We sell video equipment for meeting rooms and small studios. Customers want a compact pan-tilt-zoom camera that they can aim from across the room or over the network.

1. Volume is 20,000 a year. This is a mid-priced product: cost matters, but not at the price of early failures.
2. HD picture with optical zoom of at least 4.5 times, and automatic focus and iris.
3. Pan at least 150° each way; tilt at least 25° down and 80° up. Aim must be adjustable in steps of 0.02° or finer, and saved aims must come back after a restart.
4. It stands on a table or tripod, or hangs upside down. It must take a 1/4-20 UNC camera screw that stands up to 5.5 mm out of its mount.
5. With the lens level: no more than 165 mm wide, 165 mm deep and 170 mm high. No more than 1.6 kg.
6. All connections at the rear: 12 V DC on a 5.5 × 2.5 mm plug, USB-C, HDMI type A, Ethernet, RS232 on an 8P8C plug, and 3.5 mm audio in. An infrared remote must work from the front.
7. No more than 12 W from the 12 V supply.
8. Indoor use, in rooms up to 35 °C. Silent when still and quiet when moving, since microphones are near.
9. People will handle it. The head must bear 80 N downwards or 40 N sideways without damage, and turning it by hand must break nothing.
10. If the power fails, the lens must not droop.
11. No screws in view from the room. Our service bench must be able to reach the drives and the lens, and close the camera again.
12. We assemble and test in house. Our regular suppliers cover machining, castings, sheet metal, extrusions, plastics, rubber, springs, die-cut and printed parts, coatings, circuit boards, cable sets and optics.

The designer's answer:

**What the brief turns into**

The hard cases are a hand on the head, a lens that must hold still without power, and heat that must leave without noise. A 40 N push on the head's front rim acts up to 190 mm above the base's lower edge, when the lens is tilted up. Hung upside down, the camera pulls on its mount with 1.42 kg × 9.81 = 14 N.

**1. Two arms carry the head**

One arm would leave room on the other side. But 80 N on the head, 53 mm from the middle of the sheet, would bend it by 80 × 53 = 4,240 N mm. An upright of 50 × 2.5 mm steel, 78 mm long, would then roll the picture by about 1.4°. With two arms the same load runs straight down both uprights.

The tilt axis lies 115 mm above the base's edge. The head's rear corner swings on a radius of 69.3 mm, so it passes 2.2 mm above the platform.

**2. A steel frame inside plastic arms**

The yoke frame is a U of 2.5 mm galvanised steel, which also holds M2.5 threads. Its uprights are bent 0.7° further inwards than they sit. They press both tilt bearings onto their shoulders, by an estimated 5 to 44 N, so the head has no end play.

On top of the largest preload, a 40 N side push adds 20 N to one upright. At its weakest section, beside the grommet and hook slots, 28 mm of width remain: 64 N × 66 mm / 29.2 mm³ = 145 MPa, against a typical yield of about 260. In 1.5 mm sheet the 40 N push alone, all on one upright, would give 251 MPa. In the 2.5 mm frame, a push with the lens tilted up also presses one upright down with 40 × 75 / 105 = 29 N. The web then sees the most, at its tie holes, where 33.6 mm remain: (64 × 79 + 29 × 22.5) / 35 = 163 MPa.

**3. Toothed belts, 16 to 72 teeth**

- **Direct drive** loses. With 1/64 microsteps, a 1.8° motor moves 0.028° a step, which misses 0.02°. Its 2 N mm of detent torque would not hold the head.
- **A worm** would hold the head, but a hand on the barrel would load its teeth.
- **A 4.5:1 belt** gives 1.8 / 64 / 4.5 = 0.006°. It holds 35 × 4.5 = 157 N mm with current, and slips back at the motor when someone turns the head.

After such a push the camera must home again. A vane covers half a turn of each large pulley, so an optical sensor tells which way home lies.

**4. Balance instead of a brake**

Without power, only 2 × 4.5 = 9 N mm of detent torque holds the tilt. A steel counterweight of 35 g, 49 mm behind the axis, supplies 17 N mm. The head, about 380 g, should then balance within 2 mm of the axis, which leaves 7.5 N mm. That margin is thin.

**5. Wires through hollow pivots**

A slip ring would allow endless pan, but it would have to pass the fast picture signal, and nobody asked for endless turning. Three harnesses run through the spindle's 7.2 mm bore, and the picture lead also through one trunnion. A lug under the platform meets a stop in the base at ±172°, so the wires cannot wind up.

The spindle runs in two 10 × 19 × 5 mm bearings, 8 mm apart between centres. This keeps the base low but loads them: 40 N × 173 / 8 = 865 N on the upper one, with the lens tilted up. A wave washer pushes with 20 N, more than the camera's weight, so no play opens when it hangs. A clip retains the yoke.

**6. The pan flange is the heat sink**

A fan is ruled out by the microphones. The flange that holds the pan bearings is a wide aluminium casting anyway, so a boss on it reaches down to the processor. The 15 mm square pad, squeezed to 1.5 mm, costs 0.0015 / (3 × 0.000225) = 2.2 K/W, or 7 K at 3 W. Black paint helps the flange radiate, and slots in the bottom plate let air in.

**7. The port face belongs to the bottom plate**

Openings in the moulded shell would force the board in from below and then backwards, past the harnesses. Instead the 1.5 mm steel plate folds up into a panel 87.6 mm wide. Board, six sockets and panel form one unit that closes the base from below.

The tripod socket's 44 mm flange lies under the plate, so the tripod clamps steel. Its thread is blind and 6 mm deep.

When the camera hangs, that one screw holds 1.42 kg over people, and a hand turning the head against its stop can undo it. So a tab is folded out of the port panel, with a 4.5 mm eye for a safety cord. It stands on edge to the cord's pull. A short steel cord must come in the box; it isn't among the model's parts yet.

**8. Zoom is bought**

Aligning moving lenses is a trade of its own. A sealed block with 4.5 to 23 mm focal length gives 23 / 4.5 = 5.1 times, with its own iris and focus drives. A bought compute module handles video and network.

**9. Snaps where people look**

Arm covers, bezel and rear cap snap on. Their catches have sloping backs, so they can be prised off. All screws lie behind them, inside the base or under it. On a tripod above eye height the four plate screws would show, so four hollow feet cover them. Two more feet stand at the front edge, where a hand on the lens would tip the camera.

**How the pieces are made**

At 20,000 a year, moulds and dies pay.

- **Shells, platform, covers, barrel, cap, bezel:** moulded PC-ABS, walls near 2 mm, with draft. The barrel needs four slides.
- **Infrared window:** moulded tinted PC.
- **Bearing housings and large pulleys:** moulded acetal.
- **Pan flange:** die-cast A380; both bearing seats turned in one chucking.
- **Plate, frame, cradle, counterweight, pulley flanges:** stamped, and bent where needed. The frame's two housing bores are reamed in line, in a jig that spreads it to its fitted width.
- **Spindle, trunnions, tripod socket:** turned from free-cutting steel.
- **Motor pulleys:** cut from extruded toothed bar.
- **Label, insulator, thermal pad:** cut with steel-rule dies.
- **Main and infrared boards:** etched FR4, then fitted with parts and soldered.
- **Bought:** zoom block, compute module, motors, belts, bearings, sensors, sockets, harnesses, fasteners.

**Order of assembly**

1. Press the bearings into flange and housings, and the pulleys onto the motors.
2. Screw the zoom block to the cradle, slide both into the barrel, and fit trunnions, bezel, arm shells, tilt pulley and belt.
3. Build spindle, pan pulley, belt, flange, washer, shim, clip and pan motor onto the frame.
4. Lay and tie the harnesses, then screw on the platform.
5. Lower the head into the frame through the 11 mm throats and screw on the arm shells. Slide in the bearing housings and screw them down, then fit the tilt motor and its sensor. Pass the picture lead through the trunnion and plug it in through the open rear.
6. Glue the infrared window into the base shell, screw in the flange and stick on the thermal pad.
7. Plug in and close the finished bottom plate. Add feet, arm covers and the rear cap with its counterweight.

**Check against the brief**

1. Volume: met by the processes chosen. Cost: not costed; suppliers' prices are needed before release. Early failures: not shown; belts, pulleys and the harnesses in the spindle need a life test.
2. Zoom: met, 5.1 times against 4.5, as asked of the block. Picture, focus and iris: to be tested.
3. Travel: met, ±170° against 150°, 30° down against 25° and 90° up against 80°. Step: 0.006° by calculation; whether friction lets both axes follow steps of 0.02° is to be tested. Return to saved aims: to be tested.
4. Mounting: met on a table or tripod, 6 mm of thread for a 5.5 mm screw. Hung: to be tested. The clip retains the yoke, and the cord, once chosen, is to catch the camera if its screw comes undone, but a drop test must show that the eye and the plate's own screws hold.
5. Size: met, 143 × 156 × 154 mm of the 165 × 165 × 170 allowed, with the lens level, the cord's eye included; tilted up, the head reaches 193 mm. The change under 9 adds 8 mm to both heights. Mass: met, 1.42 kg of 1.6.
6. Connections: met. The USB-C port runs at USB 2.0 speed only. Infrared range: to be tested.
7. Power: met by calculation, 9.5 W of 12: compute module 3, zoom block 2.5, two motors 2.4, and 1.6 allowed for the rest. The module's peak draw is to be measured.
8. Heat: to be tested; I estimate the processor at 40 K above the room. Noise: to be tested, since the motors hold by a standing current.
9. Hand loads: sideways missed at the worst pose, and with the weaker bearings both sideways and downwards missed even with the lens level; turning by hand to be tested. The frame holds by calculation, 163 MPa against about 260. The upper pan bearing misses the 40 N sideways target when the lens is tilted up: 865 N is above the usual static rating of this size, about 590 to 840 N by make, and may dent its races. With the lens level it sees 40 × 134 / 8 = 670 N, and 80 N down on the front rim gives 80 × 75 / 8 = 750 N; the weaker makes allow neither. The pan bearings must sit 16 mm apart, in a base 8 mm taller: 40 × 181 / 16 = 453 N sideways and 80 × 75 / 16 = 375 N downwards, which every make allows. Spindle, flange and harnesses have to be laid out anew for it.
10. Droop: to be tested, 9 N mm against 7.5.
11. Hidden screws: met, with the plate screws under hollow feet; the bench renews these four feet whenever it opens the base. Service access: met in layout, though changing the zoom block means lifting the head out of the frame; the force to prise the snaps is to be tested.
12. Suppliers: met, all processes are in their range.

Other trade-offs: the zoom block's outline is assumed, so cradle and counterweight must follow the one we order. The trunnion screws clamp through plastic, which may creep: a warm soak must show that they stay tight, or steel sleeves must take the clamping force. The platform also fits turned half round, and the two motor plugs can be swapped; the final test must catch that.

**Not yet fit to hang or to lean on**

The camera must not hang over people until it has passed the drop test on its cord. The model below still has the close pan bearings, which must change before release.

design.py (build123d, millimetres) builds the pieces and their assembly, and ends with product, the parts list, where each made piece names the folder of its shop programs. Part 1 of 2:

FILE: design.py
"""Pan-tilt-zoom camera with a 5x lens. The ports face -y, the lens +y."""
from functools import cache
from math import acos, atan2, cos, degrees, pi, radians, sin, sqrt, tan

from build123d import *

WALL, DRAFT = 2, 1
BOSS_D, BOSS_HOLE, BOSS_DEPTH = 4.6, 1.8, 5.1  # for 2.2 thread-forming screws
POST_D, POST_HOLE, M3_CLEAR = 6, 2.4, 3.4  # for 2.9 thread-forming screws

# Base. Base and yoke lie on one cone; their origin is on the pan axis, at the base's lower edge.
BASE_TOP, BASE_R, CONE = 38.5, 71.5, 2.7
FOOT_H, FEET = 3, [(-31, 54), (31, 54)]  # four more feet cover the plate screws
REAR_Y, REAR_HALF, CORNER_LEAN = -76, 48.5, 1.8
PANEL_Y, PANEL_W, PANEL_TOP, PANEL_GAP, LABEL_Z, FILM = -75, 87.6, 34, 0.35, 2, 0.25
AUDIO, USB, HDMI, ETHERNET, SERIAL, POWER = (-39.2, 11), (-27.5, 10.4), (-12.6, 17.5), (4, 15.35), (23.5, 15.35), (38.4, 15.3)
JACKS = {ETHERNET: (16.2, 25.3), SERIAL: (16.5, 15.8)}  # width and length of the 8P8C sockets, Wuerth 7499010121A and Amphenol RJHSE-5380
JACK_H, JACK_TAB, LAMP_AT, LAMP = 13.5, (0.6, 1.8), (5.7, 4.5), (2.8, 1.8)
AUDIO_R, POWER_R, POWER_NOSE, USB_SHELL, USB_BACK, HDMI_SHELL = 2.4, 3.6, 2, (8.94, 3.16), 0.26, 0.5
HDMI_MOUTH = [(2.275, -7), (2.275, 7), (-0.9, 7), (-2.275, 5.2), (-2.275, -5.2), (-0.9, -7)]  # HDMI type A, 14 x 4.55
LEGS = {  # the sockets' holes in the board: beside the port's middle, behind the panel, width, length
    AUDIO: [(0, 6, 1.7, 1.7), (0, 13, 1.7, 1.7)], USB: [(x, USB_BACK + y, 0.6, length) for x in (-4.32, 4.32) for y, length in ((2.6, 1.2), (6.78, 1.7))],
    HDMI: [(-2, 21.75, 1.7, 1.7), (1.5, 8.5, 1.7, 1.7), *[(*at, 0.9, 2.7) for at in ((-3.25, 9.65), (-3.25, 18.65), (3.25, 12.25), (3.25, 21.75))]],
    ETHERNET: [(side * x, y, d, d) for side in (-1, 1) for x, y, d in ((5.715, 10.8, 3.25), (7.9, 13.85, 1.6))],
    SERIAL: [(side * x, y, d, d) for side in (-1, 1) for x, y, d in ((6.35, 5.5, 3.25), (8.13, 8.93, 1.6))],
    POWER: [(x, POWER_NOSE + y, 1.6, 1.6) for x, y in ((0, 13.7), (0, 7.7), (4.7, 10.7))]}
WELL_R, LEDGE_R, LEDGE_Z, FLANGE_BOLT_R = 62.5, 52, 28, 57
LEDGE_RELIEF = 0.8  # the ledge stops short of the fillet under the flange's rim
POST_R, POST_ANGLES = 59, (45, 135, 213, 327)
WINDOW, WINDOW_Z = (26, 11), 13
PLATE_T, PLATE_BEND, VENT_X, VENT_PITCH, PANEL_RIB = 1.5, 1.2, 55, 6, 30
EYE_AT, EYE, EYE_SLOT, EYE_D = (-38, 22), (8.5, 10), (12, 12), 4.5  # the safety cord's eye: its bend, its tab and the opening that the tab leaves
TRIPOD_D, TRIPOD_PITCH, TRIPOD_DEPTH, TRIPOD_CORE = 6.35, 1.27, 6, (5.1, 8)  # 1/4-20 UNC, ISO 1222
SOCKET_D, SOCKET_H, SOCKET_FLANGE, SOCKET_BOLT = 10, 8.8, (44, 2.5), 18
BOARD_Z, BOARD_T, BOARD_HALF, BOARD_WING, SLACK_X, SLACK_D = 7, 1.6, 45, (-57.5, -28), 6, 22
BOARD_Y = (PANEL_Y + FILM + PLATE_T, 34)  # pushed against the panel before it is screwed down
BOARD_HOLES = [(-40.5, -52), (-1.5, -44.5), (40.5, -52), (40.5, 29.5)]
MODULE_AT, MODULE, MODULE_BOLTS, MODULE_LIFT = (-35, 0), (40, 55, 1.2), (33, 48), 1.5  # Raspberry Pi Compute Module 4
MODULE_PLUGS = [(-16.96, -2.5), (16.96, -2.5)]  # Hirose DF40, 100 pins each
CHIP, CHIP_H, PAD_T, PAD_GAP = 15, 2.4, 2, 1.5
IR_BOARD, IR_Y, IR_BOLT = (36, 17), 56, 14

# Yoke
DECK_Z, DECK_TOP, SEAM_Z, TILT_Z, CROWN_R = 39.5, 43.5, 54, 115, 59
HUB_R, HUB_X, HUB_GAP, SPIGOT_R, SPIGOT_X = 28, 40, 1.3, 24.5, 37
ARM_IN, ARM_SPREAD, ARM_ROUND, FOOT_BLEND, HUB_BLEND, RIM_ROUND, COVER_GAP = 45, 2.3, 9, 8, 3, 0.4, 0.25
COVER_T, BELT_WALL = 1.6, 1.5  # the arms' outer and inner walls
SHEET, SHEET_BEND, FRAME_Z, FRAME_X = 2.5, 2, 34.5, 54.5  # thick enough for M2.5 threads
TOE_IN = 0.7  # degrees, within 0.5, that each upright is bent further than it sits: they press the tilt bearings onto their shoulders
UPRIGHT = [(20, FRAME_Z), (20, 41), (25, 46), (25, 90), (23, 122), (11, 128)]
DECK_SCREWS = [(x, y) for x in (-38, 38) for y in (-14, 14)]
ARM_SCREWS = [(y, z) for y in (-20, 20) for z in (71, 87)]
HOUSING_R, HOUSING_T, HOUSING_BOLT, HOUSING_TAB, EAR_W = 11.5, 2.5, 18.5, 14.5, 8
HOUSING_PLAY, BORE_STOCK, THROAT = 0.15, 0.5, 11  # the pressed-in bearing takes up 0.09 of the pilot's play
HOOKS = [(-18.5, 49, 4), (18.5, 49, 4), (0, TILT_Z + HOUSING_TAB, 8)]  # y, underside, width
COVER_PINS = [(y, 79) for y in (-HOUSING_BOLT, HOUSING_BOLT)]
COVER_RIBS = COVER_PINS + [(y, TILT_Z - EAR_W - 0.5) for y, _ in COVER_PINS]
HOOK_T, BARB, BARB_L, PIN_L, PIN_POINT = 1.2, 0.7, 2, 5.5, 2
BELT_WINDOW, DRIVER_D = (26, 12.5), 6.5  # its top under the tilt axis, and its half width there; room for a screwdriver
PAN, TILT = 172, (-32, 92)  # the stops, 2 degrees past the working travel
PAN_LUG, PAN_STOP_T, TILT_LUG, TILT_LUG_ARC = (59.5, 61.5), 3.5, (17.5, 21), 30

# Both drives, measured along the axis from the pivot's mounting face
PIVOT_X, PIVOT_BORE, PILOT_D, COLLAR_D, COLLAR_T, SHOULDER_D, MOUTH = 43, 7.2, 9.8, 24, 2.5, 12, 0.5
BOLT_R, BOLT_CLEAR, M2_CLEAR, PEG_D, PEG_L, PEG_FIT = 9, 2.9, 2.3, 2.5, 2.2, 0.08
JOURNAL_D, BEARING_D, BEARING_W, LAND_D = 10, 19, 5, 17  # bearing 6800
JOURNAL_PLAY, SEAT_FIT, HOUSING_FIT, LEAD_IN = 0.01, 0.01, 0.1, 0.3  # the inner rings slide on; the outer ones are pressed into aluminium and acetal
BEARING_AT, LOWER_AT, TRUNNION_L, SPINDLE_L = 7, 15, 12.5, 24
WAVE_D, WAVE_W, WAVE_T, WAVE_H, SHIM = 11.7, 1.5, 0.2, 0.9, (10.1, 16, 0.5)
CLIP_AT = LOWER_AT + BEARING_W + WAVE_H + SHIM[2]
GROOVE_D, GROOVE_W = 9, 1.15  # DIN 6799
PITCH, CORD, TOOTH_H, BELT_W = 2.032, 0.254, 0.65, 3.2  # MXL belt, ISO 5296
SMALL, LARGE, PAN_BELT, TILT_BELT = 16, 72, 87, 100  # teeth
WEB_AT, TEETH_AT, TEETH_W, VANE_R = 4.5, 4.6, 3.9, 16
RIM_D, RIM_T, NECK_D, STAKE_D, STAKE_T, KNURL = 13, 1, 7.5, 8.5, 0.5, 0.08
MOTOR_D, MOTOR_L, SHAFT_D, EAR_T, EAR_BOLT, TENSION = 35, 10, 5, 1, 21, 2
FLOOR_Z, FLOOR_T, FORK, SENSOR_BOLT = 23, 2.5, (6.4, 4.2, 5.4), 8.5

# Head, measured from the tilt axis
HEAD_R, FLARE, HEAD_Y, BARREL_Y = 35.7, 0.15, (-60, 66), (-52, 61)
CAP_STEP, CAP_LINE = 4.5, 0.3
BORE_R, BORE_DRAFT, HOOD_R, HOOD_DEPTH = 33, 0.6, 21.5, 18.5
CRADLE_X, CHEEK, SEAT_R = 30, 12.8, 13.8
CAP_WALL, LIP_R, LIP_L, CATCH_Y, FINGER_W, FINGER_BARB = 2.5, 31.6, 2.5, 24, 12, 0.8
LIP_GAP, CATCH_RAMP, CATCH_PRELOAD, PRY_NOTCH = 0.1, 55, 0.15, (8, 0.8)
GATE_POCKET, GATE_LAND, GATE_ARC = 0.7, 0.7, 15  # depth of the bezel's pockets, the rim that hides them, their arc
WEIGHT, WEIGHT_T, WEIGHT_BOLT, WEIGHT_Y = (48, 32), 3, 15, -50.5

# The bought camera block: zoom lens, iris, sensor and their drivers, sealed and aligned by its maker
BLOCK_HALF, BLOCK_TOP, BLOCK_Y, BLOCK_BOARDS, NOSE_D = 20, 14, (-27, -13.5, 36, 45), 38, 42
BLOCK_SCREWS, BLOCK_THREAD = [(x, y) for x in (-15, 15) for y in (-6, 28)], 4.5
FRONT_LENS, FRONT_Y, GROUP_D, GROUP_L = (36, 6, 3), 37, 16, 6
ZOOM_Y, ZOOM, FOCUS_Y, FOCUS = 18, (-4.5, 11.5), -9, (-1, 4.5)

# Harnesses: their sockets on the boards, their lanes in the spindle and the places that they pass
BOARD_TOP, PLUG_Z, RUN_Z, IR_PLUG = BOARD_Z + BOARD_T, 1.6, FRAME_Z + SHEET + 1.5, (0, -4.5)
GROMMET, GROMMET_Z = (7, 10, 13), 48.5  # bore, waist and rims
TIE_X, TIE_Y, TIE_Z, TIE_PITCH, TIE_HOLE = 30, -19.5, 74, 8, 3.2
PLUGS = {"image": (-6.5, 15), "tilt motor": (16, -22), "tilt home": (9, 29), "pan motor": (24, 29), "pan home": (-9, 29), "infrared": (0, 29)}
LANES = {"image": (0, -1.4), "tilt motor": (1, 1), "tilt home": (-0.7, 2.1)}
LOOPS = {  # in the base, long enough to plug in with the plate lying beside it
    "image": [(3, 23, 11), (24, 21, 13), (46, 22, 14), (56, 8, 16), (52, -4, 19), (41, -2, 21)],
    "tilt motor": [(21, -12, 12), (34, -20, 14), (50, -20, 14), (58, -8, 14), (53, 2, 17), (41, 1, 20)],
    "tilt home": [(16, 39, 11), (32, 37, 14), (50, 28, 17), (54, 14, 19), (41, 4, 21)],
    "pan motor": [(27, 41, 11), (31, 53, 11), (44, 49, 12), (52, 36, 15), (44, 30, 18), (33, 38, 17), (26, 48, 17), (16.8, 45, 17)],
    "pan home": [(-14, 41, 11), (-27, 48, 12), (-35, 41, 14), (-46, 32, 17), (-36, 25, 18), (-17, 20, 19), (-5, VANE_R, FLOOR_Z - 1)],
    "infrared": [(0, IR_Y + IR_PLUG[1] - 1, BOARD_TOP + PLUG_Z)]}
RUNS = {"image": [(-TIE_X, 0, RUN_Z), (-43, 0, RUN_Z + 0.7), (-48, 0, 44), (-53, 0, GROMMET_Z), (-57.5, 0, 53), (-58, 0, 61), (-FRAME_X - 1.5, 0, TIE_Z), (-59, 0, 92), (-62, 0, 108)],
        "tilt motor": [(TIE_X, -1, RUN_Z), (43, -7, RUN_Z), (47, -21, 40), (54, -22.5, 40), (59, -18, 41.5), (59.5, -11, 47.6)],
        "tilt home": [(TIE_X, 1.5, RUN_Z), (43, 7, RUN_Z), (47, 21, 40), (54, 22.5, 40), (57, 25.5, 45), (57, 24.5, 89), (57, 18, 94), (55.5, 11.5, 97)]}
HEAD_RUN = [(-56, 0, -1.5), (-PIVOT_X, 0, 0), (-CRADLE_X, 0, 0), (-23.5, -7, 0), (-26, TIE_Y, 0), (-22, -32, 0), (-10, -38, 0), (0, -33, 0), (0, BLOCK_Y[0], 0)]

SEAM = Plane((FRAME_X, 0, SEAM_Z), z_dir=(tan(radians(DRAFT)), 0, 1))  # between arm and platform
MODULE_HOLES = [(MODULE_AT[0] + x * MODULE_BOLTS[0], MODULE_AT[1] + y * MODULE_BOLTS[1]) for x in (-0.5, 0.5) for y in (-0.5, 0.5)]
CHIP_TOP = BOARD_TOP + MODULE_LIFT + MODULE[2] + CHIP_H
SPINDLE_PILOT, TRUNNION_PILOT = SHEET, PIVOT_X - CRADLE_X + SHEET  # each reaches through the steel that it locates
IR_HOLES = [(-IR_BOLT, IR_Y), (IR_BOLT, IR_Y)]
POSTS = [Rot(Z=a) * Pos(POST_R, 0) for a in POST_ANGLES]
BOLTS = [Rot(Z=a) * Pos(0, BOLT_R) for a in (0, 120, 240)]
PULLEY_BOLTS, PEGS = ([Rot(Z=a) * at for at in BOLTS] for a in (60, 30))
SOCKET_BOLTS = [Rot(Z=a) * Pos(SOCKET_BOLT, 0) for a in range(45, 360, 90)]
FLANGE_BOLTS = [Rot(Z=a) * Pos(FLANGE_BOLT_R, 0) for a in range(0, 360, 60)]
UP, DOWN = (Align.CENTER, Align.CENTER, Align.MIN), (Align.CENTER, Align.CENTER, Align.MAX)
RIGHT, LEFT, AHEAD, BACK, UNDER = Rot(Y=90), Rot(Y=-90), Rot(X=-90), Rot(X=90), Rot(X=180)  # where a piece's z points
FLANGE_TIE, CRADLE_TIE = Pos(TIE_X, 0, FLOOR_Z) * UNDER, Pos(SHEET - CRADLE_X, TIE_Y) * RIGHT * Rot(Z=90)  # the harnesses are tied on both sides of each pivot
FRAME_TIES = [Pos(-TIE_X, 0, FRAME_Z + SHEET), Pos(TIE_X, 0, FRAME_Z + SHEET), Pos(-FRAME_X, 0, TIE_Z) * LEFT]


def slope(angle):
    return tan(radians(angle))


def cone_r(z):
    return BASE_R - z * slope(CONE)


def head_r(y):
    return HEAD_R + y * slope(FLARE)


def bore_r(y):
    return BORE_R + abs(y) * slope(BORE_DRAFT)


def tip_r(teeth):
    return teeth * PITCH / (2 * pi) - CORD


def centres(belt):
    """The distance between the pulleys of a belt with so many teeth."""
    run = (belt - (LARGE + SMALL) / 2) * PITCH / 4
    return run + sqrt(run**2 - (tip_r(LARGE) - tip_r(SMALL)) ** 2 / 2)


def turned(*corners, arc=360):
    """The outline through corners (r, z), revolved about z."""
    with BuildPart() as p:
        with BuildSketch(Plane.XZ):
            Polygon(*corners, align=None)
        revolve(axis=Axis.Z, revolution_arc=arc)
    return p.part


def ring(bore, outside, length):
    return turned((bore / 2, 0), (outside / 2, 0), (outside / 2, length), (bore / 2, length))


def boss(d, height):
    """A drafted post with its tip on z = 0 and its root at z = height."""
    return turned((0, 0), (d / 2, 0), (d / 2 + height * slope(DRAFT), height), (0, height))


def core_pin(d, depth):
    """A drafted hole with its mouth on z = 0."""
    return turned((0, 0), (d / 2, 0), (d / 2 - depth * slope(BORE_DRAFT), depth), (0, depth))


def sector(r0, r1, arc, middle):
    with BuildSketch() as s:
        with BuildLine():
            inner, outer = (CenterArc((0, 0), r, middle - arc / 2, arc) for r in (r0, r1))
            Line(inner @ 0, outer @ 0)
            Line(inner @ 1, outer @ 1)
        make_face()
    return s.sketch


def tie_holes():
    with BuildPart() as p, GridLocations(0, TIE_PITCH, 1, 2):
        Cylinder(TIE_HOLE / 2, SHEET, align=DOWN)
    return p.part


# Base


def base_outline(z, inset):
    r, corner = cone_r(z), Vector(REAR_HALF, REAR_Y) + Vector(-slope(CORNER_LEAN), slope(DRAFT)) * z
    a = atan2(corner.Y, corner.X) + acos(r / corner.length)
    with BuildSketch(Plane.XY.offset(z)) as s:
        with BuildLine():
            flats = Polyline((-r * cos(a), r * sin(a)), (-corner.X, corner.Y), corner, (r * cos(a), r * sin(a)))
            ThreePointArc(flats @ 1, (0, r), flats @ 0)
        make_face()
        if inset:
            offset(amount=-inset)
    return s.sketch


def base_form(inset):
    with BuildPart() as p:
        loft([base_outline(z, inset) for z in (0, BASE_TOP - inset)])
    return p.part


def window_prism(grow):
    with BuildPart() as p:
        with BuildSketch(Pos(0, WELL_R + 1, WINDOW_Z) * AHEAD):
            RectangleRounded(WINDOW[0] + 2 * grow, WINDOW[1] + 2 * grow, 3 + grow)
        extrude(amount=30)
    return p.part


def port_notch():  # its sides are drafted
    with BuildPart() as p:
        with BuildSketch(Pos(Y=REAR_Y) * BACK) as s:
            Trapezoid(PANEL_W + 4 * PANEL_GAP, PANEL_TOP + PANEL_GAP, 90 - BORE_DRAFT, align=(Align.CENTER, Align.MIN))
            fillet(s.vertices().group_by(Axis.Y)[-1], 1.5)
        extrude(amount=BOARD_Y[0] - REAR_Y, both=True)
    return p.part


def panel_rib():  # backs the top of the port panel, which slides up its ramp
    with BuildPart() as p:
        with BuildSketch(Pos(0, BOARD_Y[0] + 2, PANEL_TOP - 5)):
            Rectangle(1.1, 2)
        with BuildSketch(Pos(0, BOARD_Y[0] + 2.5, BASE_TOP - 1.5)):
            Rectangle(1.3, 9)
        loft()
    return p.part


def make_base_shell():
    with BuildPart() as p:
        add(base_form(0))
        fillet(p.edges().group_by(Axis.Z)[-1] + [e for e in p.edges() if e.center().Y < REAR_Y + 1 and abs(e.center().X) > 1], 0.4)
        add(base_form(WALL), mode=Mode.SUBTRACT)
        with Locations((0, 0, LEDGE_Z - WALL)):  # well and ledge for the pan flange
            add(boss(2 * (WELL_R + WALL), BASE_TOP - LEDGE_Z + 1))
        with Locations(*[at * Pos(Z=PLATE_T) for at in POSTS]):
            add(boss(POST_D, LEDGE_Z - PLATE_T - 1))
            add(core_pin(POST_HOLE, 9), mode=Mode.SUBTRACT)
            with Locations((0, 0, 9 + WALL)):
                add(boss(3.2, LEDGE_Z), mode=Mode.SUBTRACT)
        with Locations((0, 0, LEDGE_Z)):
            add(boss(2 * WELL_R, BASE_TOP), mode=Mode.SUBTRACT)
            Hole(LEDGE_R + LEDGE_RELIEF, WALL)
            with Locations((0, centres(PAN_BELT))):
                Hole(MOTOR_D / 2 + TENSION, WALL)
            with Locations(*FLANGE_BOLTS):
                Hole(M3_CLEAR / 2, WALL)
        with BuildSketch(Pos(0, -WELL_R + 1, BASE_TOP)):  # pan stop
            Rectangle(PAN_STOP_T, 4.6)
        extrude(amount=LEDGE_Z - BASE_TOP, taper=-DRAFT)
        with GridLocations(PANEL_RIB, 0, 3, 1):
            add(panel_rib())
        add(port_notch(), mode=Mode.SUBTRACT)
        add(window_prism(0), mode=Mode.SUBTRACT)
    return p.part


def make_infrared_window():
    with BuildPart() as p:
        add(window_prism(-0.15) & base_form(0))
        add(window_prism(2) & base_form(WALL))
        add(base_form(WALL + 1.4), mode=Mode.SUBTRACT)
        add(window_prism(-1.6) & base_form(1.6), mode=Mode.SUBTRACT)
    return p.part


def panel_outline(bottom):
    with BuildSketch() as s:
        with Locations((0, bottom)):
            Rectangle(PANEL_W, PANEL_TOP - bottom, align=(Align.CENTER, Align.MIN))
        fillet(s.vertices().group_by(Axis.Y)[-1], 1.5)
        with BuildSketch(mode=Mode.SUBTRACT):
            with Locations(HDMI):
                Polygon(*HDMI_MOUTH, align=None)
            offset(amount=HDMI_SHELL)
            with Locations(AUDIO):
                Circle(AUDIO_R)
            with Locations(USB):
                SlotOverall(*USB_SHELL)
            for port, (width, _) in JACKS.items():
                with Locations(port):
                    Rectangle(width, JACK_H)
            with Locations(POWER):
                Circle(POWER_R)
            offset(amount=PANEL_GAP)
        with Locations(EYE_AT):
            Rectangle(*EYE_SLOT, align=(Align.MIN, Align.CENTER), mode=Mode.SUBTRACT)
    return s.sketch

def make_bottom_plate():
    outer = PLATE_BEND + PLATE_T
    bend_y = PANEL_Y + FILM + outer
    with BuildPart() as p:
        with BuildSketch():
            add(base_outline(0, WALL + 0.3))
            split(bisect_by=Plane.XZ.offset(-bend_y - 1), keep=Keep.BOTTOM)
            with Locations((0, bend_y + 1)):
                Rectangle(PANEL_W, 2)
            Circle(SOCKET_D / 2 + 0.2, mode=Mode.SUBTRACT)
            with Locations(*SOCKET_BOLTS):
                Circle(BOLT_CLEAR / 2, mode=Mode.SUBTRACT)
            with Locations(*POSTS):
                Circle(M3_CLEAR / 2, mode=Mode.SUBTRACT)
            with Locations(*BOARD_HOLES, *MODULE_HOLES, *IR_HOLES):
                Circle(2.1, mode=Mode.SUBTRACT)  # self-clinching M2.5 standoffs, which also ground the plate
            with GridLocations(2 * VENT_X, VENT_PITCH, 2, 6):
                SlotOverall(14, 2.5, mode=Mode.SUBTRACT)
        extrude(amount=PLATE_T)
        with BuildSketch(Plane.YZ), Locations((bend_y, outer)):
            add(sector(PLATE_BEND, outer, 90, 225))
        extrude(amount=PANEL_W / 2, both=True)
        with BuildSketch(Pos(Y=PANEL_Y + FILM) * BACK):
            add(panel_outline(outer))
        extrude(amount=-PLATE_T)
        with BuildSketch(Pos(EYE_AT[0], PANEL_Y + FILM - PLATE_BEND, EYE_AT[1])):  # a tab for the safety cord, folded out of the panel
            add(sector(PLATE_BEND, outer, 90, 45))
            with Locations((PLATE_BEND, 0)):
                Rectangle(PLATE_T, EYE[0], align=(Align.MIN, Align.MAX))
        extrude(amount=EYE[1] / 2, both=True)
        fillet(p.edges().filter_by(Axis.X).group_by(Axis.Y)[0], 3)
        with Locations(Pos(EYE_AT[0], PANEL_Y + FILM - PLATE_BEND - EYE[0] / 2, EYE_AT[1]) * RIGHT):
            Hole(EYE_D / 2)
    return p.part


def make_port_label():
    with BuildPart() as p:
        extrude(panel_outline(LABEL_Z), FILM)
    return p.part


def make_tripod_socket():  # its flange lies under the plate, so that the tripod's screw clamps solid steel
    with BuildPart() as p:
        with Locations((0, 0, -SOCKET_FLANGE[1])):
            Cylinder(SOCKET_FLANGE[0] / 2, SOCKET_FLANGE[1], align=UP)
            Cylinder(SOCKET_D / 2, SOCKET_H, align=UP)
            for d, depth in ((TRIPOD_D, TRIPOD_DEPTH), TRIPOD_CORE):  # blind: a long screw stops short of the harnesses
                Cylinder(d / 2, depth, align=UP, mode=Mode.SUBTRACT)
        with Locations(*SOCKET_BOLTS):
            Hole(1.25)
    return p.part

def make_main_board():
    (rear, front), (wing_x, wing_y) = BOARD_Y, BOARD_WING
    with BuildPart() as p:
        with BuildSketch() as s:
            Polygon((-BOARD_HALF, rear), (BOARD_HALF, rear), (BOARD_HALF, front), (wing_x, front), BOARD_WING, (-BOARD_HALF, wing_y), align=None)
            fillet(s.vertices(), 1)
            with Locations(*BOARD_HOLES, *MODULE_HOLES):
                Circle(BOLT_CLEAR / 2, mode=Mode.SUBTRACT)
            with Locations((SLACK_X, 0)):  # room for the harnesses' bend under the spindle
                Circle(SLACK_D / 2, mode=Mode.SUBTRACT)
            for port, legs in LEGS.items():
                for x, y, width, length in legs:
                    with Locations((port[0] + x, PANEL_Y + y)):
                        SlotOverall(length, width, rotation=90, mode=Mode.SUBTRACT)
        extrude(amount=BOARD_T)
    return p.part


def make_insulator():
    with BuildPart() as p:
        with BuildSketch(), Locations((0, BOARD_Y[1])):
            RectangleRounded(2 * BOARD_HALF, BOARD_Y[1] - BOARD_Y[0] - 3, 1, align=(Align.CENTER, Align.MAX))
        extrude(amount=FILM)
        Hole(SOCKET_FLANGE[0] / 2)
        with Locations(*BOARD_HOLES, *MODULE_HOLES):
            Hole(2.5)
    return p.part


def make_infrared_board():
    with BuildPart() as p:
        with BuildSketch():
            RectangleRounded(*IR_BOARD, 2)
        extrude(amount=BOARD_T)
        with GridLocations(2 * IR_BOLT, 0, 2, 1):
            Hole(BOLT_CLEAR / 2)
    return p.part


def make_thermal_pad():  # drawn at its free thickness
    with BuildPart() as p:
        with BuildSketch():
            RectangleRounded(CHIP, CHIP, 2)
        extrude(amount=PAD_T)
    return p.part


# Drives


def bearing_seat(fit):
    """The room for an outer ring, with its mouth on z = 0."""
    r = (BEARING_D - fit) / 2
    return turned((0, 0), (r + LEAD_IN, 0), (r, LEAD_IN), (r, BEARING_W), (0, BEARING_W))


def flange_casting():
    top, floor, rim, bottom = FRAME_Z - BEARING_AT, FLOOR_Z + FLOOR_T, LEDGE_Z + WALL, FRAME_Z - LOWER_AT - BEARING_W
    pad = CHIP_TOP + PAD_GAP
    with BuildPart() as p:
        add(turned((0, bottom), (HOUSING_R, bottom), (HOUSING_R + 0.3, FLOOR_Z), (LEDGE_R - 1.5, FLOOR_Z), (LEDGE_R - 0.4, LEDGE_Z), (WELL_R - 1, LEDGE_Z),
                   (WELL_R - 1, rim), (LEDGE_R - 2.2, rim), (LEDGE_R - 3.2, floor), (HOUSING_R + 0.1, floor), (HOUSING_R, top), (0, top)))
        fillet([e for e in p.edges().filter_by(GeomType.CIRCLE) if HOUSING_R + 0.05 < e.radius < LEDGE_R], 1)
        with BuildSketch(Pos(Z=FLOOR_Z)), PolarLocations(28, 5, 150, 300):  # ribs, clear of the motor
            SlotOverall(36, FLOOR_T)
        extrude(amount=-2 * FLOOR_T, taper=3)
        fillet(p.edges().filter_by(GeomType.LINE).filter_by_position(Axis.Z, FLOOR_Z - 0.01, FLOOR_Z + 0.01), 0.6)
        with Locations((0, 0, FLOOR_Z - 2 * FLOOR_T)):  # the ribs are deepest at the hub
            add(turned((HOUSING_R + 1, 0), (LEDGE_R, 0), (LEDGE_R, FLOOR_T), (20, FLOOR_T)), mode=Mode.SUBTRACT)
        with BuildSketch(Pos(*MODULE_AT, pad)):  # a cored boss takes the processor's heat into the whole casting
            RectangleRounded(CHIP, CHIP, 3)
        extrude(amount=FLOOR_Z - pad, taper=-3)
        fillet([e for e in p.edges().filter_by_position(Axis.Z, FLOOR_Z - 0.01, FLOOR_Z + 0.01) if e.distance_to((*MODULE_AT, FLOOR_Z)) < 0.7 * CHIP], 0.8)
        with BuildSketch(Pos(*MODULE_AT, pad + FLOOR_T)):
            RectangleRounded(CHIP - 2 * FLOOR_T, CHIP - 2 * FLOOR_T, 1.5)
        extrude(amount=FLOOR_Z - pad, taper=-3, mode=Mode.SUBTRACT)
        fillet([e for e in p.edges().filter_by_position(Axis.Z, pad + 1, pad + FLOOR_T + 0.01) if e.distance_to((*MODULE_AT, pad + FLOOR_T)) < CHIP / 2], 0.8)
        with BuildSketch(Pos(Z=rim)), Locations(*FLANGE_BOLTS):
            Circle(3.3)
        extrude(amount=3.5, taper=3)
        with BuildSketch(Pos(0, centres(PAN_BELT), floor)), GridLocations(2 * EAR_BOLT, 0, 2, 1):
            Circle(3.3)
        extrude(amount=2.5, taper=3)
        with BuildSketch(Pos(Z=bottom)):
            with Locations((0, centres(PAN_BELT))):
                SlotCenterToCenter(TENSION, RIM_D + 1, rotation=90)
            with Locations((0, VANE_R)):
                RectangleRounded(FORK[1] + 0.8, FORK[0] + 0.8, 0.8)
            with Locations((0, -WELL_R)):
                SlotOverall(11, PAN_STOP_T + 2, rotation=90)  # passes the pan stop
            with Locations(*DECK_SCREWS):  # the platform is screwed on through these; warm air leaves by them
                Circle(DRIVER_D / 2)
        extrude(amount=rim - bottom, mode=Mode.SUBTRACT)
        add(FLANGE_TIE * tie_holes(), mode=Mode.SUBTRACT)
        split(bisect_by=Plane.XZ.offset(1.2 - WELL_R))  # a flat for the gate
    return p.part


def make_pan_flange():
    with BuildPart() as p:
        add(flange_casting())
        Hole(LAND_D / 2)
        with Locations(Pos(Z=FRAME_Z - BEARING_AT) * UNDER, Pos(Z=FRAME_Z - LOWER_AT - BEARING_W)):  # both outer rings are pressed against the land
            add(bearing_seat(SEAT_FIT), mode=Mode.SUBTRACT)
        with Locations(*FLANGE_BOLTS, *[(x, centres(PAN_BELT)) for x in (-EAR_BOLT, EAR_BOLT)]):
            Hole(1.5)
        with Locations((SENSOR_BOLT, VANE_R)):
            Hole(1)
    return p.part


def pivot_profile(reach, length):
    """The outside of a spindle or trunnion."""
    pilot, collar, shoulder, journal = PILOT_D / 2, COLLAR_D / 2, SHOULDER_D / 2, (JOURNAL_D - JOURNAL_PLAY) / 2
    return [(pilot - LEAD_IN, -reach), (pilot, LEAD_IN - reach), (pilot, 0), (collar, 0), (collar, COLLAR_T), (shoulder, COLLAR_T),
            (shoulder, BEARING_AT), (journal, BEARING_AT), (journal, length - LEAD_IN), (journal - LEAD_IN, length)]


def make_trunnion(reach=TRUNNION_PILOT, length=TRUNNION_L):
    with BuildPart() as p:
        add(turned((PIVOT_BORE / 2, -reach), *pivot_profile(reach, length), (PIVOT_BORE / 2, length)))
        chamfer(p.edges().filter_by(GeomType.CIRCLE).group_by(SortBy.RADIUS)[0], MOUTH)  # the harness touches no punched edge
        for places, d in ((BOLTS, BOLT_CLEAR), (PULLEY_BOLTS, 2), (PEGS, PEG_D)):
            with Locations(*places):
                Hole(d / 2)
    return p.part


def make_spindle():
    with BuildPart() as p:
        add(make_trunnion(SPINDLE_PILOT, SPINDLE_L))
        with Locations((0, 0, CLIP_AT - 0.05)):
            add(ring(GROOVE_D, SHOULDER_D, GROOVE_W), mode=Mode.SUBTRACT)
    return p.part


def toothed(teeth):
    with BuildSketch() as s:
        Circle(tip_r(teeth))
        with PolarLocations(tip_r(teeth), teeth):
            Polygon((-TOOTH_H, -0.38), (0.1, -0.65), (0.1, 0.65), (-TOOTH_H, 0.38), align=None, mode=Mode.SUBTRACT)
    return s.sketch


def make_large_pulley():
    depth = TEETH_AT + TEETH_W - WEB_AT
    with BuildPart() as p:
        with BuildSketch(Pos(Z=COLLAR_T)):
            Circle(tip_r(LARGE) + 1.5)
            Circle(SHOULDER_D / 2 + 0.1, mode=Mode.SUBTRACT)
            with Locations(*BOLTS):  # room for the heads of the pivot's own screws
                SlotCenterPoint((0, -2), (0, 0), 5.5, mode=Mode.SUBTRACT)
        extrude(amount=TEETH_AT - COLLAR_T)
        with BuildSketch(Pos(Z=TEETH_AT)):
            add(toothed(LARGE))
        extrude(amount=TEETH_W)
        with Locations((0, 0, WEB_AT)):
            add(boss(2 * tip_r(LARGE) - 4.6, depth), mode=Mode.SUBTRACT)
            add(turned((VANE_R - 0.6, 0), (VANE_R + 0.6, 0), (VANE_R + 0.5, depth), (VANE_R - 0.5, depth), arc=180))  # home vane
        with Locations(*PULLEY_BOLTS):
            Hole(M2_CLEAR / 2)
        with Locations(*[at * Pos(Z=COLLAR_T) for at in PEGS]):  # pressed into the collar, they carry the torque without play
            Cylinder((PEG_D + PEG_FIT) / 2, PEG_L, align=DOWN)
        chamfer(p.edges().group_by(Axis.Z)[0], LEAD_IN)
    return p.part


def make_motor_pulley():
    with BuildPart() as p:
        extrude(toothed(SMALL), TEETH_W)
        Cylinder(NECK_D / 2, TEETH_W + RIM_T, align=UP)
        with Locations((0, 0, TEETH_W + RIM_T)):  # rolled over the flange
            Cylinder(STAKE_D / 2, STAKE_T, align=UP)
        Hole(SHAFT_D / 2)
    return p.part


def make_pulley_flange():
    """This flange and the large pulley's guide the belt from opposite sides."""
    return ring(NECK_D + 0.1, RIM_D, RIM_T)


def make_bearing_housing():
    face, pilot = FRAME_X - PIVOT_X, HOUSING_R - HOUSING_PLAY / 2
    with BuildPart() as p:
        with BuildSketch(Pos(Z=face)):
            Circle(HOUSING_R + 0.3)
            SlotCenterToCenter(2 * HOUSING_BOLT, EAR_W, rotation=90)
            RectangleRounded(HOUSING_TAB, 12, 1, align=(Align.MAX, Align.CENTER))  # the cover's top hook catches here
        extrude(amount=HOUSING_T)
        add(turned((0, BEARING_AT), (pilot - LEAD_IN, BEARING_AT), (pilot, face - SHEET), (pilot, face), (0, face)))  # centres it in the frame's bore
        with Locations((0, 0, BEARING_AT)):
            add(bearing_seat(HOUSING_FIT), mode=Mode.SUBTRACT)
        Hole(LAND_D / 2)
        with GridLocations(0, 2 * HOUSING_BOLT, 1, 2):
            Hole(BOLT_CLEAR / 2)
    return p.part


# Yoke


def channel(half, height, length):
    """Sheet bent to a U that opens upward, with its web's underside on z = 0."""
    with BuildPart() as p:
        with BuildSketch(Plane.XZ) as s:
            Rectangle(2 * half, height, align=(Align.CENTER, Align.MIN))
            fillet(s.vertices().group_by(Axis.Y)[0], SHEET_BEND + SHEET)
            with Locations((0, SHEET)):
                RectangleRounded(2 * (half - SHEET), 2 * height, SHEET_BEND, align=(Align.CENTER, Align.MIN), mode=Mode.SUBTRACT)
        extrude(amount=length / 2, both=True)
    return p.part


def frame_stamping():  # drawn as fitted, with its uprights sprung apart to the width of the head
    top, (head, half), rim = UPRIGHT[-1][1], BELT_WINDOW, RIM_D / 2 + 0.5
    foot = centres(TILT_BELT) + TENSION / 2 + rim
    with BuildPart() as p:
        with Locations((0, 0, FRAME_Z)):
            add(channel(FRAME_X, top - FRAME_Z, 2 * HUB_R))
        with BuildSketch(Plane.YZ) as s:
            Polygon(*UPRIGHT, *[(-y, z) for y, z in UPRIGHT[::-1]], align=None)
            with Locations((0, TILT_Z)):
                Circle(HOUSING_R - BORE_STOCK, mode=Mode.SUBTRACT)
                Rectangle(THROAT, HUB_R, align=(Align.CENTER, Align.MIN), mode=Mode.SUBTRACT)  # the trunnion is lowered through it
            with Locations((0, TILT_Z - VANE_R + 1)):
                Rectangle(FORK[1] + 0.8, FORK[0] + 2.8, mode=Mode.SUBTRACT)
            fillet([v for v in s.vertices() if round(v.Y, 1) not in (FRAME_Z, TILT_Z)], 1)
            with Locations((0, TILT_Z)), GridLocations(2 * HOUSING_BOLT, 0, 2, 1):
                Circle(1.25, mode=Mode.SUBTRACT)
            with Locations(*ARM_SCREWS, *COVER_PINS):
                Circle(BOLT_CLEAR / 2, mode=Mode.SUBTRACT)
            for y, z, width in HOOKS[:2]:
                with Locations((y, z + 1.5)):
                    RectangleRounded(width + 2, 3, 1, mode=Mode.SUBTRACT)
        extrude(amount=FRAME_X + 1, both=True, mode=Mode.INTERSECT)
        with BuildSketch(Pos(Z=TILT_Z) * RIGHT) as s:  # the drive in one arm; through the window the pulley is hooked into its belt, in sight
            Polygon((head, -half), (foot, -rim), (foot, rim), (head, half), align=None)
            fillet(s.vertices(), 4)
            with Locations((centres(TILT_BELT), 0)), GridLocations(0, 2 * EAR_BOLT, 1, 2):
                Circle(1.25)
            with Locations((VANE_R, SENSOR_BOLT)):
                Circle(1)
        with BuildSketch(Pos(Z=GROMMET_Z) * LEFT):  # the image harness in the other
            Circle(GROMMET[1] / 2)
        extrude(amount=FRAME_X, mode=Mode.SUBTRACT)
        Hole(JOURNAL_D / 2)
        with PolarLocations(BOLT_R, 3):
            Hole(1.25)
        with Locations(*DECK_SCREWS):
            Hole(BOLT_CLEAR / 2)
        with Locations(*FRAME_TIES):
            add(tie_holes(), mode=Mode.SUBTRACT)
    return p.part


def make_yoke_frame():
    with BuildPart() as p:
        add(frame_stamping())
        with Locations(Pos(Z=TILT_Z) * RIGHT):  # both bores for the housings' pilots are reamed in line after bending
            Hole(HOUSING_R)
    return p.part


@cache
def envelope(inset):
    """The cone that bounds the yoke, curling in above the tilt axis."""
    top = TILT_Z + HUB_R + 0.5
    with BuildPart() as p:
        with BuildSketch(Plane.YZ):
            with BuildLine():
                side = Polyline((CROWN_R - inset, top), (0, top), (0, DECK_Z), (cone_r(DECK_Z) - inset, DECK_Z), (cone_r(TILT_Z) - inset, TILT_Z))
                TangentArc(side @ 1, side @ 0, tangent=(-slope(CONE), 1))
            make_face()
        revolve(axis=Axis.Z)
    return p.part


def arm_prism(inset):
    r = HUB_R + 0.3 - inset
    y, z = r * cos(radians(ARM_SPREAD)), TILT_Z + r * sin(radians(ARM_SPREAD))
    foot = y + (z - LEDGE_Z) * slope(ARM_SPREAD)
    with BuildPart() as p:
        with BuildSketch(Plane.YZ.offset(BASE_R)):
            with BuildLine():
                Polyline((-y, z), (-foot, LEDGE_Z), (foot, LEDGE_Z), (y, z))
                ThreePointArc((y, z), (0, TILT_Z + r), (-y, z))
            make_face()
        extrude(amount=HUB_X - BASE_R, taper=DRAFT)
        split(bisect_by=Plane((ARM_IN + min(inset, BELT_WALL), 0, DECK_TOP), z_dir=(1, 0, -slope(DRAFT))))
        fillet([e for e in p.faces().sort_by(Axis.X)[0].edges() if e.center().Z > DECK_Z], ARM_ROUND - inset)
    return p.part


@cache
def arm_form(inset):
    """An arm above its seam, blended into its hub."""
    with BuildPart() as p:
        add(arm_prism(inset))
        with Locations(Pos(SPIGOT_X, 0, TILT_Z) * RIGHT * Rot(Z=180)):
            add(boss(2 * (HUB_R - 0.4 - inset), 25))
        fillet([e for e in p.edges(Select.NEW) if e.geom_type != GeomType.LINE], HUB_BLEND + inset)
        split(bisect_by=Plane.YZ.offset(HUB_X + HUB_GAP + inset))
        with Locations(Pos(SPIGOT_X + inset, 0, TILT_Z) * RIGHT):
            add(boss(2 * (SPIGOT_R - inset), 6))
        split(bisect_by=SEAM)
    return p.part


@cache
def deck_form(inset):
    """The platform, blended into the feet of both arms."""
    with BuildPart() as p:
        with PolarLocations(0, 2):
            add(arm_prism(inset).split(SEAM, Keep.BOTTOM))
        with Locations((0, 0, DECK_TOP - inset)):
            Box(2 * BASE_R, 2 * BASE_R, 20, align=DOWN)
        feet = p.edges().filter_by_position(Axis.Z, DECK_TOP - inset - 0.01, DECK_TOP - inset + 0.01)
        fillet([e for e in feet if HUB_X < abs(e.center().X) < BASE_R - 1], FOOT_BLEND + inset)
    return p.part


def trimmed(form):
    """The deck or an arm, cut to the cone; one small round runs along the rim of both."""
    with BuildPart() as p:
        add(form)
        add(envelope(0), mode=Mode.INTERSECT)
        fillet(p.edges(Select.NEW).filter_by(GeomType.ELLIPSE, reverse=True), RIM_ROUND)
    return p.part


def make_platform():
    with BuildPart() as p:
        add(trimmed(deck_form(0)))
        add(deck_form(WALL) & envelope(WALL), mode=Mode.SUBTRACT)
        with PolarLocations(0, 2):
            add(arm_prism(WALL), mode=Mode.SUBTRACT)
        with Locations((0, 0, FRAME_Z + SHEET)), Locations(*DECK_SCREWS):
            add(boss(BOSS_D, 5.5))
            add(core_pin(BOSS_HOLE, BOSS_DEPTH), mode=Mode.SUBTRACT)
        with BuildSketch(Pos(Z=FRAME_Z + 1)):  # stop lug
            add(sector(*PAN_LUG, 360 - 2 * PAN - degrees((PAN_STOP_T + 0.1) / PAN_LUG[0]), 90))
        extrude(amount=6.5, taper=-DRAFT)
    return p.part


def make_arm_shell():
    with BuildPart() as p:
        add(trimmed(arm_form(0)))
        add(arm_form(WALL), mode=Mode.SUBTRACT)
        with BuildSketch(Plane.YZ), Locations((0, TILT_Z)):  # the notch's ends stop the tilt
            Circle(COLLAR_D / 2 + 1.5)
            add(sector(BOLT_R, TILT_LUG[1] + 1, TILT[1] - TILT[0] + TILT_LUG_ARC, 90))
        extrude(amount=HUB_X, mode=Mode.SUBTRACT)
        with Locations(*[Pos(FRAME_X - SHEET, y, z) * LEFT for y, z in ARM_SCREWS]):
            add(boss(BOSS_D, 5.5))
            add(core_pin(BOSS_HOLE, BOSS_DEPTH), mode=Mode.SUBTRACT)
    return p.part

def make_arm_cover():
    with BuildPart() as p:
        add(arm_prism(WALL + COVER_GAP))
        add(envelope(COVER_T), mode=Mode.SUBTRACT)
        with BuildSketch(Plane.YZ.offset(FRAME_X)), Locations(*COVER_RIBS):  # ribs bear on the frame
            Rectangle(1.05, EAR_W)
        extrude(amount=16, taper=-0.5)
        for pin in COVER_PINS:  # pointed pins find the frame before the barbs lift the cover
            for back, size in ((PIN_L, (0.85, 0.9)), (PIN_L - PIN_POINT, (0.9, 2.5)), (0, (1, 2.6))):
                with BuildSketch(Plane.YZ.offset(FRAME_X - back)), Locations(pin):
                    Rectangle(*size)
            loft(ruled=True)
        for y, z, width in HOOKS:  # behind frame and housing; their steep back ramps let go when the cover is prised
            with BuildSketch(Pos(FRAME_X - SHEET if y else FRAME_X, y, z) * BACK):
                Polygon((-BARB_L, 0.15), (-0.6, -BARB), (-0.4, -BARB), (0, 0), (16, 0), (16, HOOK_T + 0.2), (-BARB_L, HOOK_T - 0.1), align=None)
            extrude(amount=width / 2, both=True)
        add(envelope(0), mode=Mode.INTERSECT)
    return p.part


# Head


def barrel_bore(grow=0):
    rear, front = BARREL_Y
    return AHEAD * Rot(Z=90) * turned((0, rear), *[(bore_r(y) + grow, y) for y in (rear, 0, front)], (0, front))

def make_barrel():
    (rear, front), floor = BARREL_Y, CRADLE_X + WALL
    tube = AHEAD * Rot(Z=90) * turned((0, rear), (head_r(rear), rear), (head_r(front), front), (0, front))
    with BuildPart() as p:
        with Locations(RIGHT):
            Cylinder(HUB_R - 0.2, 2 * HUB_X)
        chamfer(p.edges().filter_by(GeomType.CIRCLE), 0.3)
        with Locations(RIGHT, LEFT):
            add(boss(2 * (HUB_R - WALL - 0.3), HUB_X), mode=Mode.SUBTRACT)
        add(tube)
        with BuildSketch(Plane.YZ.offset(SPIGOT_X + WALL)):  # tilt stop lugs
            add(sector(*TILT_LUG, TILT_LUG_ARC - 0.3, 90 - sum(TILT) / 2))
        mirror(extrude(amount=-12, taper=-DRAFT), about=Plane.YZ)
        add(barrel_bore(), mode=Mode.SUBTRACT)
        with PolarLocations(0, 2):  # seats for the cradle, which springs the barrel as it rides up their ramps
            add(Pos(CRADLE_X, 0) * RIGHT * turned((0, 0), (SEAT_R, 0), (SEAT_R + WALL, 0.8), (SEAT_R + WALL + 0.1, 6), (0, 6)) & tube)
            add(Pos(floor, 0) * RIGHT * boss(2 * SEAT_R, 6), mode=Mode.SUBTRACT)
        with GridLocations(0, 2 * CATCH_Y - 3, 1, 2):  # windows for the snap fingers
            Box(2 * SPIGOT_X, 3, FINGER_W + 1, mode=Mode.SUBTRACT)
        with Locations(Pos(PIVOT_X, 0) * LEFT, Pos(-PIVOT_X, 0) * RIGHT):  # pedestals for the trunnions
            add(boss(JOURNAL_D + 3.6, PIVOT_X - floor))
            with Locations(*BOLTS):
                add(boss(POST_D - 0.4, PIVOT_X - floor))
                add(core_pin(BOLT_CLEAR + 0.1, PIVOT_X - CRADLE_X), mode=Mode.SUBTRACT)
            add(core_pin(PILOT_D + 0.4, PIVOT_X - CRADLE_X), mode=Mode.SUBTRACT)
        with Locations(*[(0, end, -BORE_R) for end in BARREL_Y]):  # notches underneath, where a blade prises cap and bezel off
            Box(PRY_NOTCH[0], 2 * PRY_NOTCH[1], 8, mode=Mode.SUBTRACT)
    return p.part


def snap_lip(end):
    """A lip that enters one end of the barrel from z = 0 down. Its two fingers stay bent, with their back ramps on the windows' edges: they draw it home, and let go when it is prised."""
    r, mouth = bore_r(CATCH_Y) - LIP_GAP, bore_r(end) - LIP_GAP
    catch = CATCH_Y - abs(end) + (LIP_GAP + CATCH_PRELOAD) / slope(CATCH_RAMP)
    crest, tip = catch - FINGER_BARB / slope(CATCH_RAMP), catch - 2.8
    with BuildPart() as p:
        add(turned((LIP_R, 0), (LIP_R - tip * slope(BORE_DRAFT), tip), (r - 0.2, tip), (r + FINGER_BARB, crest - 0.3), (r + FINGER_BARB, crest), (r, catch), (mouth, 0)))
        with BuildSketch(Plane.YZ):
            Rectangle(2 * HEAD_R, 2 * LIP_L)
            Polygon((-FINGER_W / 2, tip), (FINGER_W / 2, tip), (FINGER_W / 2, catch), (FINGER_W - 2, 0), (2 - FINGER_W, 0), (-FINGER_W / 2, catch), align=None)
        extrude(amount=HEAD_R, both=True, mode=Mode.INTERSECT)
    return p.part


def make_rear_cap():
    r, depth = head_r(BARREL_Y[0]), BARREL_Y[0] - HEAD_Y[0]
    with BuildPart() as p:
        add(turned((LIP_R, 0), (r, 0), (r - 0.05, CAP_STEP), (r - 0.3, CAP_STEP), (r - 0.35, depth - 0.5), (r - 0.8, depth), (0, depth),
                   (0, depth - CAP_WALL), (LIP_R - 0.1, depth - CAP_WALL)))
        add(snap_lip(BARREL_Y[0]))
        with Locations((0, 0, depth)):
            Box(2 * r, CAP_LINE, CAP_LINE, mode=Mode.SUBTRACT)
        with Locations((0, 0, BARREL_Y[0] - WEIGHT_Y)), GridLocations(2 * WEIGHT_BOLT, 0, 2, 1):
            add(boss(POST_D - 0.2, 8))
            add(core_pin(POST_HOLE, 7.2), mode=Mode.SUBTRACT)
    return p.part


def make_bezel():
    r, depth = head_r(BARREL_Y[1]), HEAD_Y[1] - BARREL_Y[1]
    with BuildPart() as p:
        add(turned((LIP_R, 0), (r, 0), (r - 0.1, depth - 0.6), (r - 0.7, depth), (r - WALL, depth), (r - WALL - 0.2, WALL), (LIP_R - 0.6, WALL),
                   (HOOD_R, depth - HOOD_DEPTH), (HOOD_R, depth - HOOD_DEPTH - 1.5), (HOOD_R + 1.8, depth - HOOD_DEPTH - 1.5)))
        add(snap_lip(BARREL_Y[1]))
        with BuildSketch(), PolarLocations(0, 2):  # either way up, a pocket clears the vestige of the barrel's gate
            add(sector(bore_r(BARREL_Y[1]) - LIP_GAP, r - GATE_LAND, GATE_ARC, 90))
        extrude(amount=GATE_POCKET, mode=Mode.SUBTRACT)
    return p.part


def make_counterweight():
    with BuildPart() as p:
        with BuildSketch():
            RectangleRounded(*WEIGHT, 4)
        extrude(amount=WEIGHT_T)
        with GridLocations(2 * WEIGHT_BOLT, 0, 2, 1):
            Hole(M3_CLEAR / 2)
    return p.part


def make_cradle():  # the camera block is screwed under its web
    with BuildPart() as p:
        with Locations(Pos(Z=BLOCK_TOP + SHEET) * UNDER):
            add(channel(CRADLE_X, BLOCK_TOP + SHEET + COLLAR_D / 2, 2 * CHEEK))
        fillet(p.edges().filter_by(Axis.X).group_by(Axis.Z)[0], 3)
        with BuildSketch(Pos(Z=BLOCK_TOP)):
            RectangleRounded(2 * BLOCK_HALF, BLOCK_Y[2] - 2, 3, align=(Align.CENTER, Align.MIN))
        with BuildSketch(Plane.YZ.offset(-CRADLE_X)):  # tab for the cable tie
            RectangleRounded(5 - TIE_Y, TIE_PITCH + 9, 3, align=(Align.MAX, Align.CENTER))
        extrude(amount=SHEET)
        add(CRADLE_TIE * tie_holes(), mode=Mode.SUBTRACT)
        with Locations(RIGHT):
            Hole(JOURNAL_D / 2)
            with Locations(*BOLTS):
                Hole(1.25)
        with Locations(*BLOCK_SCREWS):
            Hole(M2_CLEAR / 2)
    return p.part


# Bought parts. A socket's mouth lies on z = 0 and its body behind, standing on the board; its legs are left off


def socket_body(port, width, top, start, end):
    with BuildPart() as p, Locations((0, top, -start)):
        Box(width, top + port[1] - BOARD_TOP, end - start, align=(Align.CENTER, Align.MAX, Align.MAX))
    return p.part


def make_audio_socket():
    with BuildPart() as p:
        add(socket_body(AUDIO, 6, 2.6, 2.5, 17))
        Cylinder(AUDIO_R, 2.5, align=DOWN)
        Hole(1.8, 14.5)  # 3.5 mm plug
    return p.part


def make_power_socket():
    with BuildPart() as p:
        add(socket_body(POWER, 9, 4.5, POWER_NOSE, POWER_NOSE + 14.4))  # the square body stays behind the panel
        Cylinder(POWER_R, POWER_NOSE, align=DOWN)
        Hole(3, 10)  # 5.5 x 2.5 barrel plug
    return p.part


def make_usb_shell():
    with BuildPart() as p:
        with BuildSketch():
            SlotOverall(*USB_SHELL)
        extrude(amount=-7.3)
        add(socket_body(USB, 8, 0, 2, 7.3))
        with BuildSketch():
            SlotOverall(8.34, 2.56)  # USB-C
        extrude(amount=-6.2, mode=Mode.SUBTRACT)
    return p.part


def make_usb_tongue():
    with BuildPart() as p:
        with BuildSketch(Pos(Z=-6.2)):
            SlotOverall(8.34, 2.56)
        extrude(amount=0.2)
        with Locations((0, 0, -6)):
            Box(6.7, 0.7, 4.9, align=UP)
    return p.part


def make_hdmi_shell():
    with BuildPart() as p:
        with BuildSketch():
            Polygon(*HDMI_MOUTH, align=None)
            offset(amount=HDMI_SHELL)
        extrude(amount=-3)
        add(socket_body(HDMI, 7, 7.8, 3, 23))
        with BuildSketch():
            Polygon(*HDMI_MOUTH, align=None)
        extrude(amount=-8, mode=Mode.SUBTRACT)
    return p.part


def make_hdmi_tongue():
    with BuildPart() as p:
        with BuildSketch(Pos(Z=-8)):
            Polygon(*HDMI_MOUTH, align=None)
        extrude(amount=1.5)
        with Locations((0.3, 0, -8)):
            Box(1.3, 11, 7, align=UP)
    return p.part


def jack_mouth(grow):
    """The opening for an 8P8C plug, latch upward (IEC 60603-7)."""
    with BuildSketch() as s, Locations((0, -4.4 - grow)):
        for width, height in ((11.9, 6.9), (6.3, 8.8), (4.1, 10.3)):
            Rectangle(width + 2 * grow, height + 2 * grow, align=(Align.CENTER, Align.MIN))
    return s.sketch


def make_lamp():
    with BuildPart() as p:
        Box(*LAMP, 3, align=DOWN)
    return p.part


LAMPS = [Pos(x, LAMP_AT[1]) for x in (-LAMP_AT[0], LAMP_AT[0])]


def make_jack_shield(port, lamps=()):
    width, length = JACKS[port]
    with BuildPart() as p:
        Box(width, JACK_H, length, align=DOWN)
        with Locations((0, 0, -0.25)):
            Box(width - 0.5, JACK_H - 0.5, length - 0.5, align=DOWN, mode=Mode.SUBTRACT)
        extrude(jack_mouth(0.35), -1, mode=Mode.SUBTRACT)
        with Locations((-6.1, 1), (6.1, 1)):  # tabs that touch the plug's shield
            Box(*JACK_TAB, 0.25, align=DOWN)
        if lamps:
            with Locations((0, LAMP_AT[1] + 0.3)):
                Box(2 * LAMP_AT[0] + LAMP[0], LAMP[1] + 0.8, 1, mode=Mode.SUBTRACT)
    return p.part


def make_jack_insert(port, lamps=()):
    width, length = JACKS[port]
    with BuildPart() as p:
        with Locations((0, 0, -0.25)):
            Box(width - 0.5, JACK_H - 0.5, length - 0.5, align=DOWN)
        extrude(jack_mouth(0), -13, mode=Mode.SUBTRACT)
        for at in lamps:
            add(at * make_lamp(), mode=Mode.SUBTRACT)
    return p.part


def make_jack_contacts():
    with BuildPart() as p:
        with BuildSketch(*[Plane.YZ.offset(1.02 * (i - 3.5)) for i in range(8)]):
            Polygon((-4.4, -2), (-4.4, -3), (-2, -11), (-1.6, -11), (-3.7, -2), align=None)
        extrude(amount=0.22, both=True)
        with Locations((0, -4.3, -2.6)):
            Box(8, 0.2, 0.6)
    return p.part


def make_compute_module():  # on its mated sockets; of its parts only the processor is drawn, in the middle
    with BuildPart() as p:
        with BuildSketch(Pos(Z=MODULE_LIFT)):
            RectangleRounded(*MODULE[:2], 3)
            with GridLocations(*MODULE_BOLTS, 2, 2):
                Circle(1.3, mode=Mode.SUBTRACT)
        extrude(amount=MODULE[2])
        with Locations(*MODULE_PLUGS):
            Box(3.4, 22.6, MODULE_LIFT, align=UP)
        with Locations((0, 0, MODULE_LIFT + MODULE[2])):
            Box(CHIP, CHIP, CHIP_H, align=UP)
    return p.part


def make_motor():
    with BuildPart() as p:
        Cylinder(MOTOR_D / 2, MOTOR_L, align=UP)
        chamfer(p.edges().sort_by(Axis.Z)[-1], 1)
        with BuildSketch():
            RectangleRounded(2 * EAR_BOLT + 7, 9, 3)
            with GridLocations(2 * EAR_BOLT, 0, 2, 1):
                SlotCenterToCenter(TENSION, 3.2, rotation=90, mode=Mode.SUBTRACT)
        extrude(amount=EAR_T)
        Hole(SHAFT_D / 2 + 0.05, MOTOR_L - 1)
    return p.part


def make_belt(teeth):  # drawn without its teeth
    span, a, b = centres(teeth), tip_r(LARGE), tip_r(SMALL)
    lean = acos((a - b) / span)
    with BuildPart() as p:
        with BuildSketch():
            for grow, mode in ((2 * CORD, Mode.ADD), (0, Mode.SUBTRACT)):
                with BuildLine():
                    large = CenterArc((0, 0), a + grow, degrees(lean), 360 - 2 * degrees(lean))
                    small = CenterArc((span, 0), b + grow, -degrees(lean), 2 * degrees(lean))
                    Line(large @ 1, small @ 0)
                    Line(small @ 1, large @ 0)
                make_face(mode=mode)
        extrude(amount=BELT_W / 2, both=True)
    return p.part
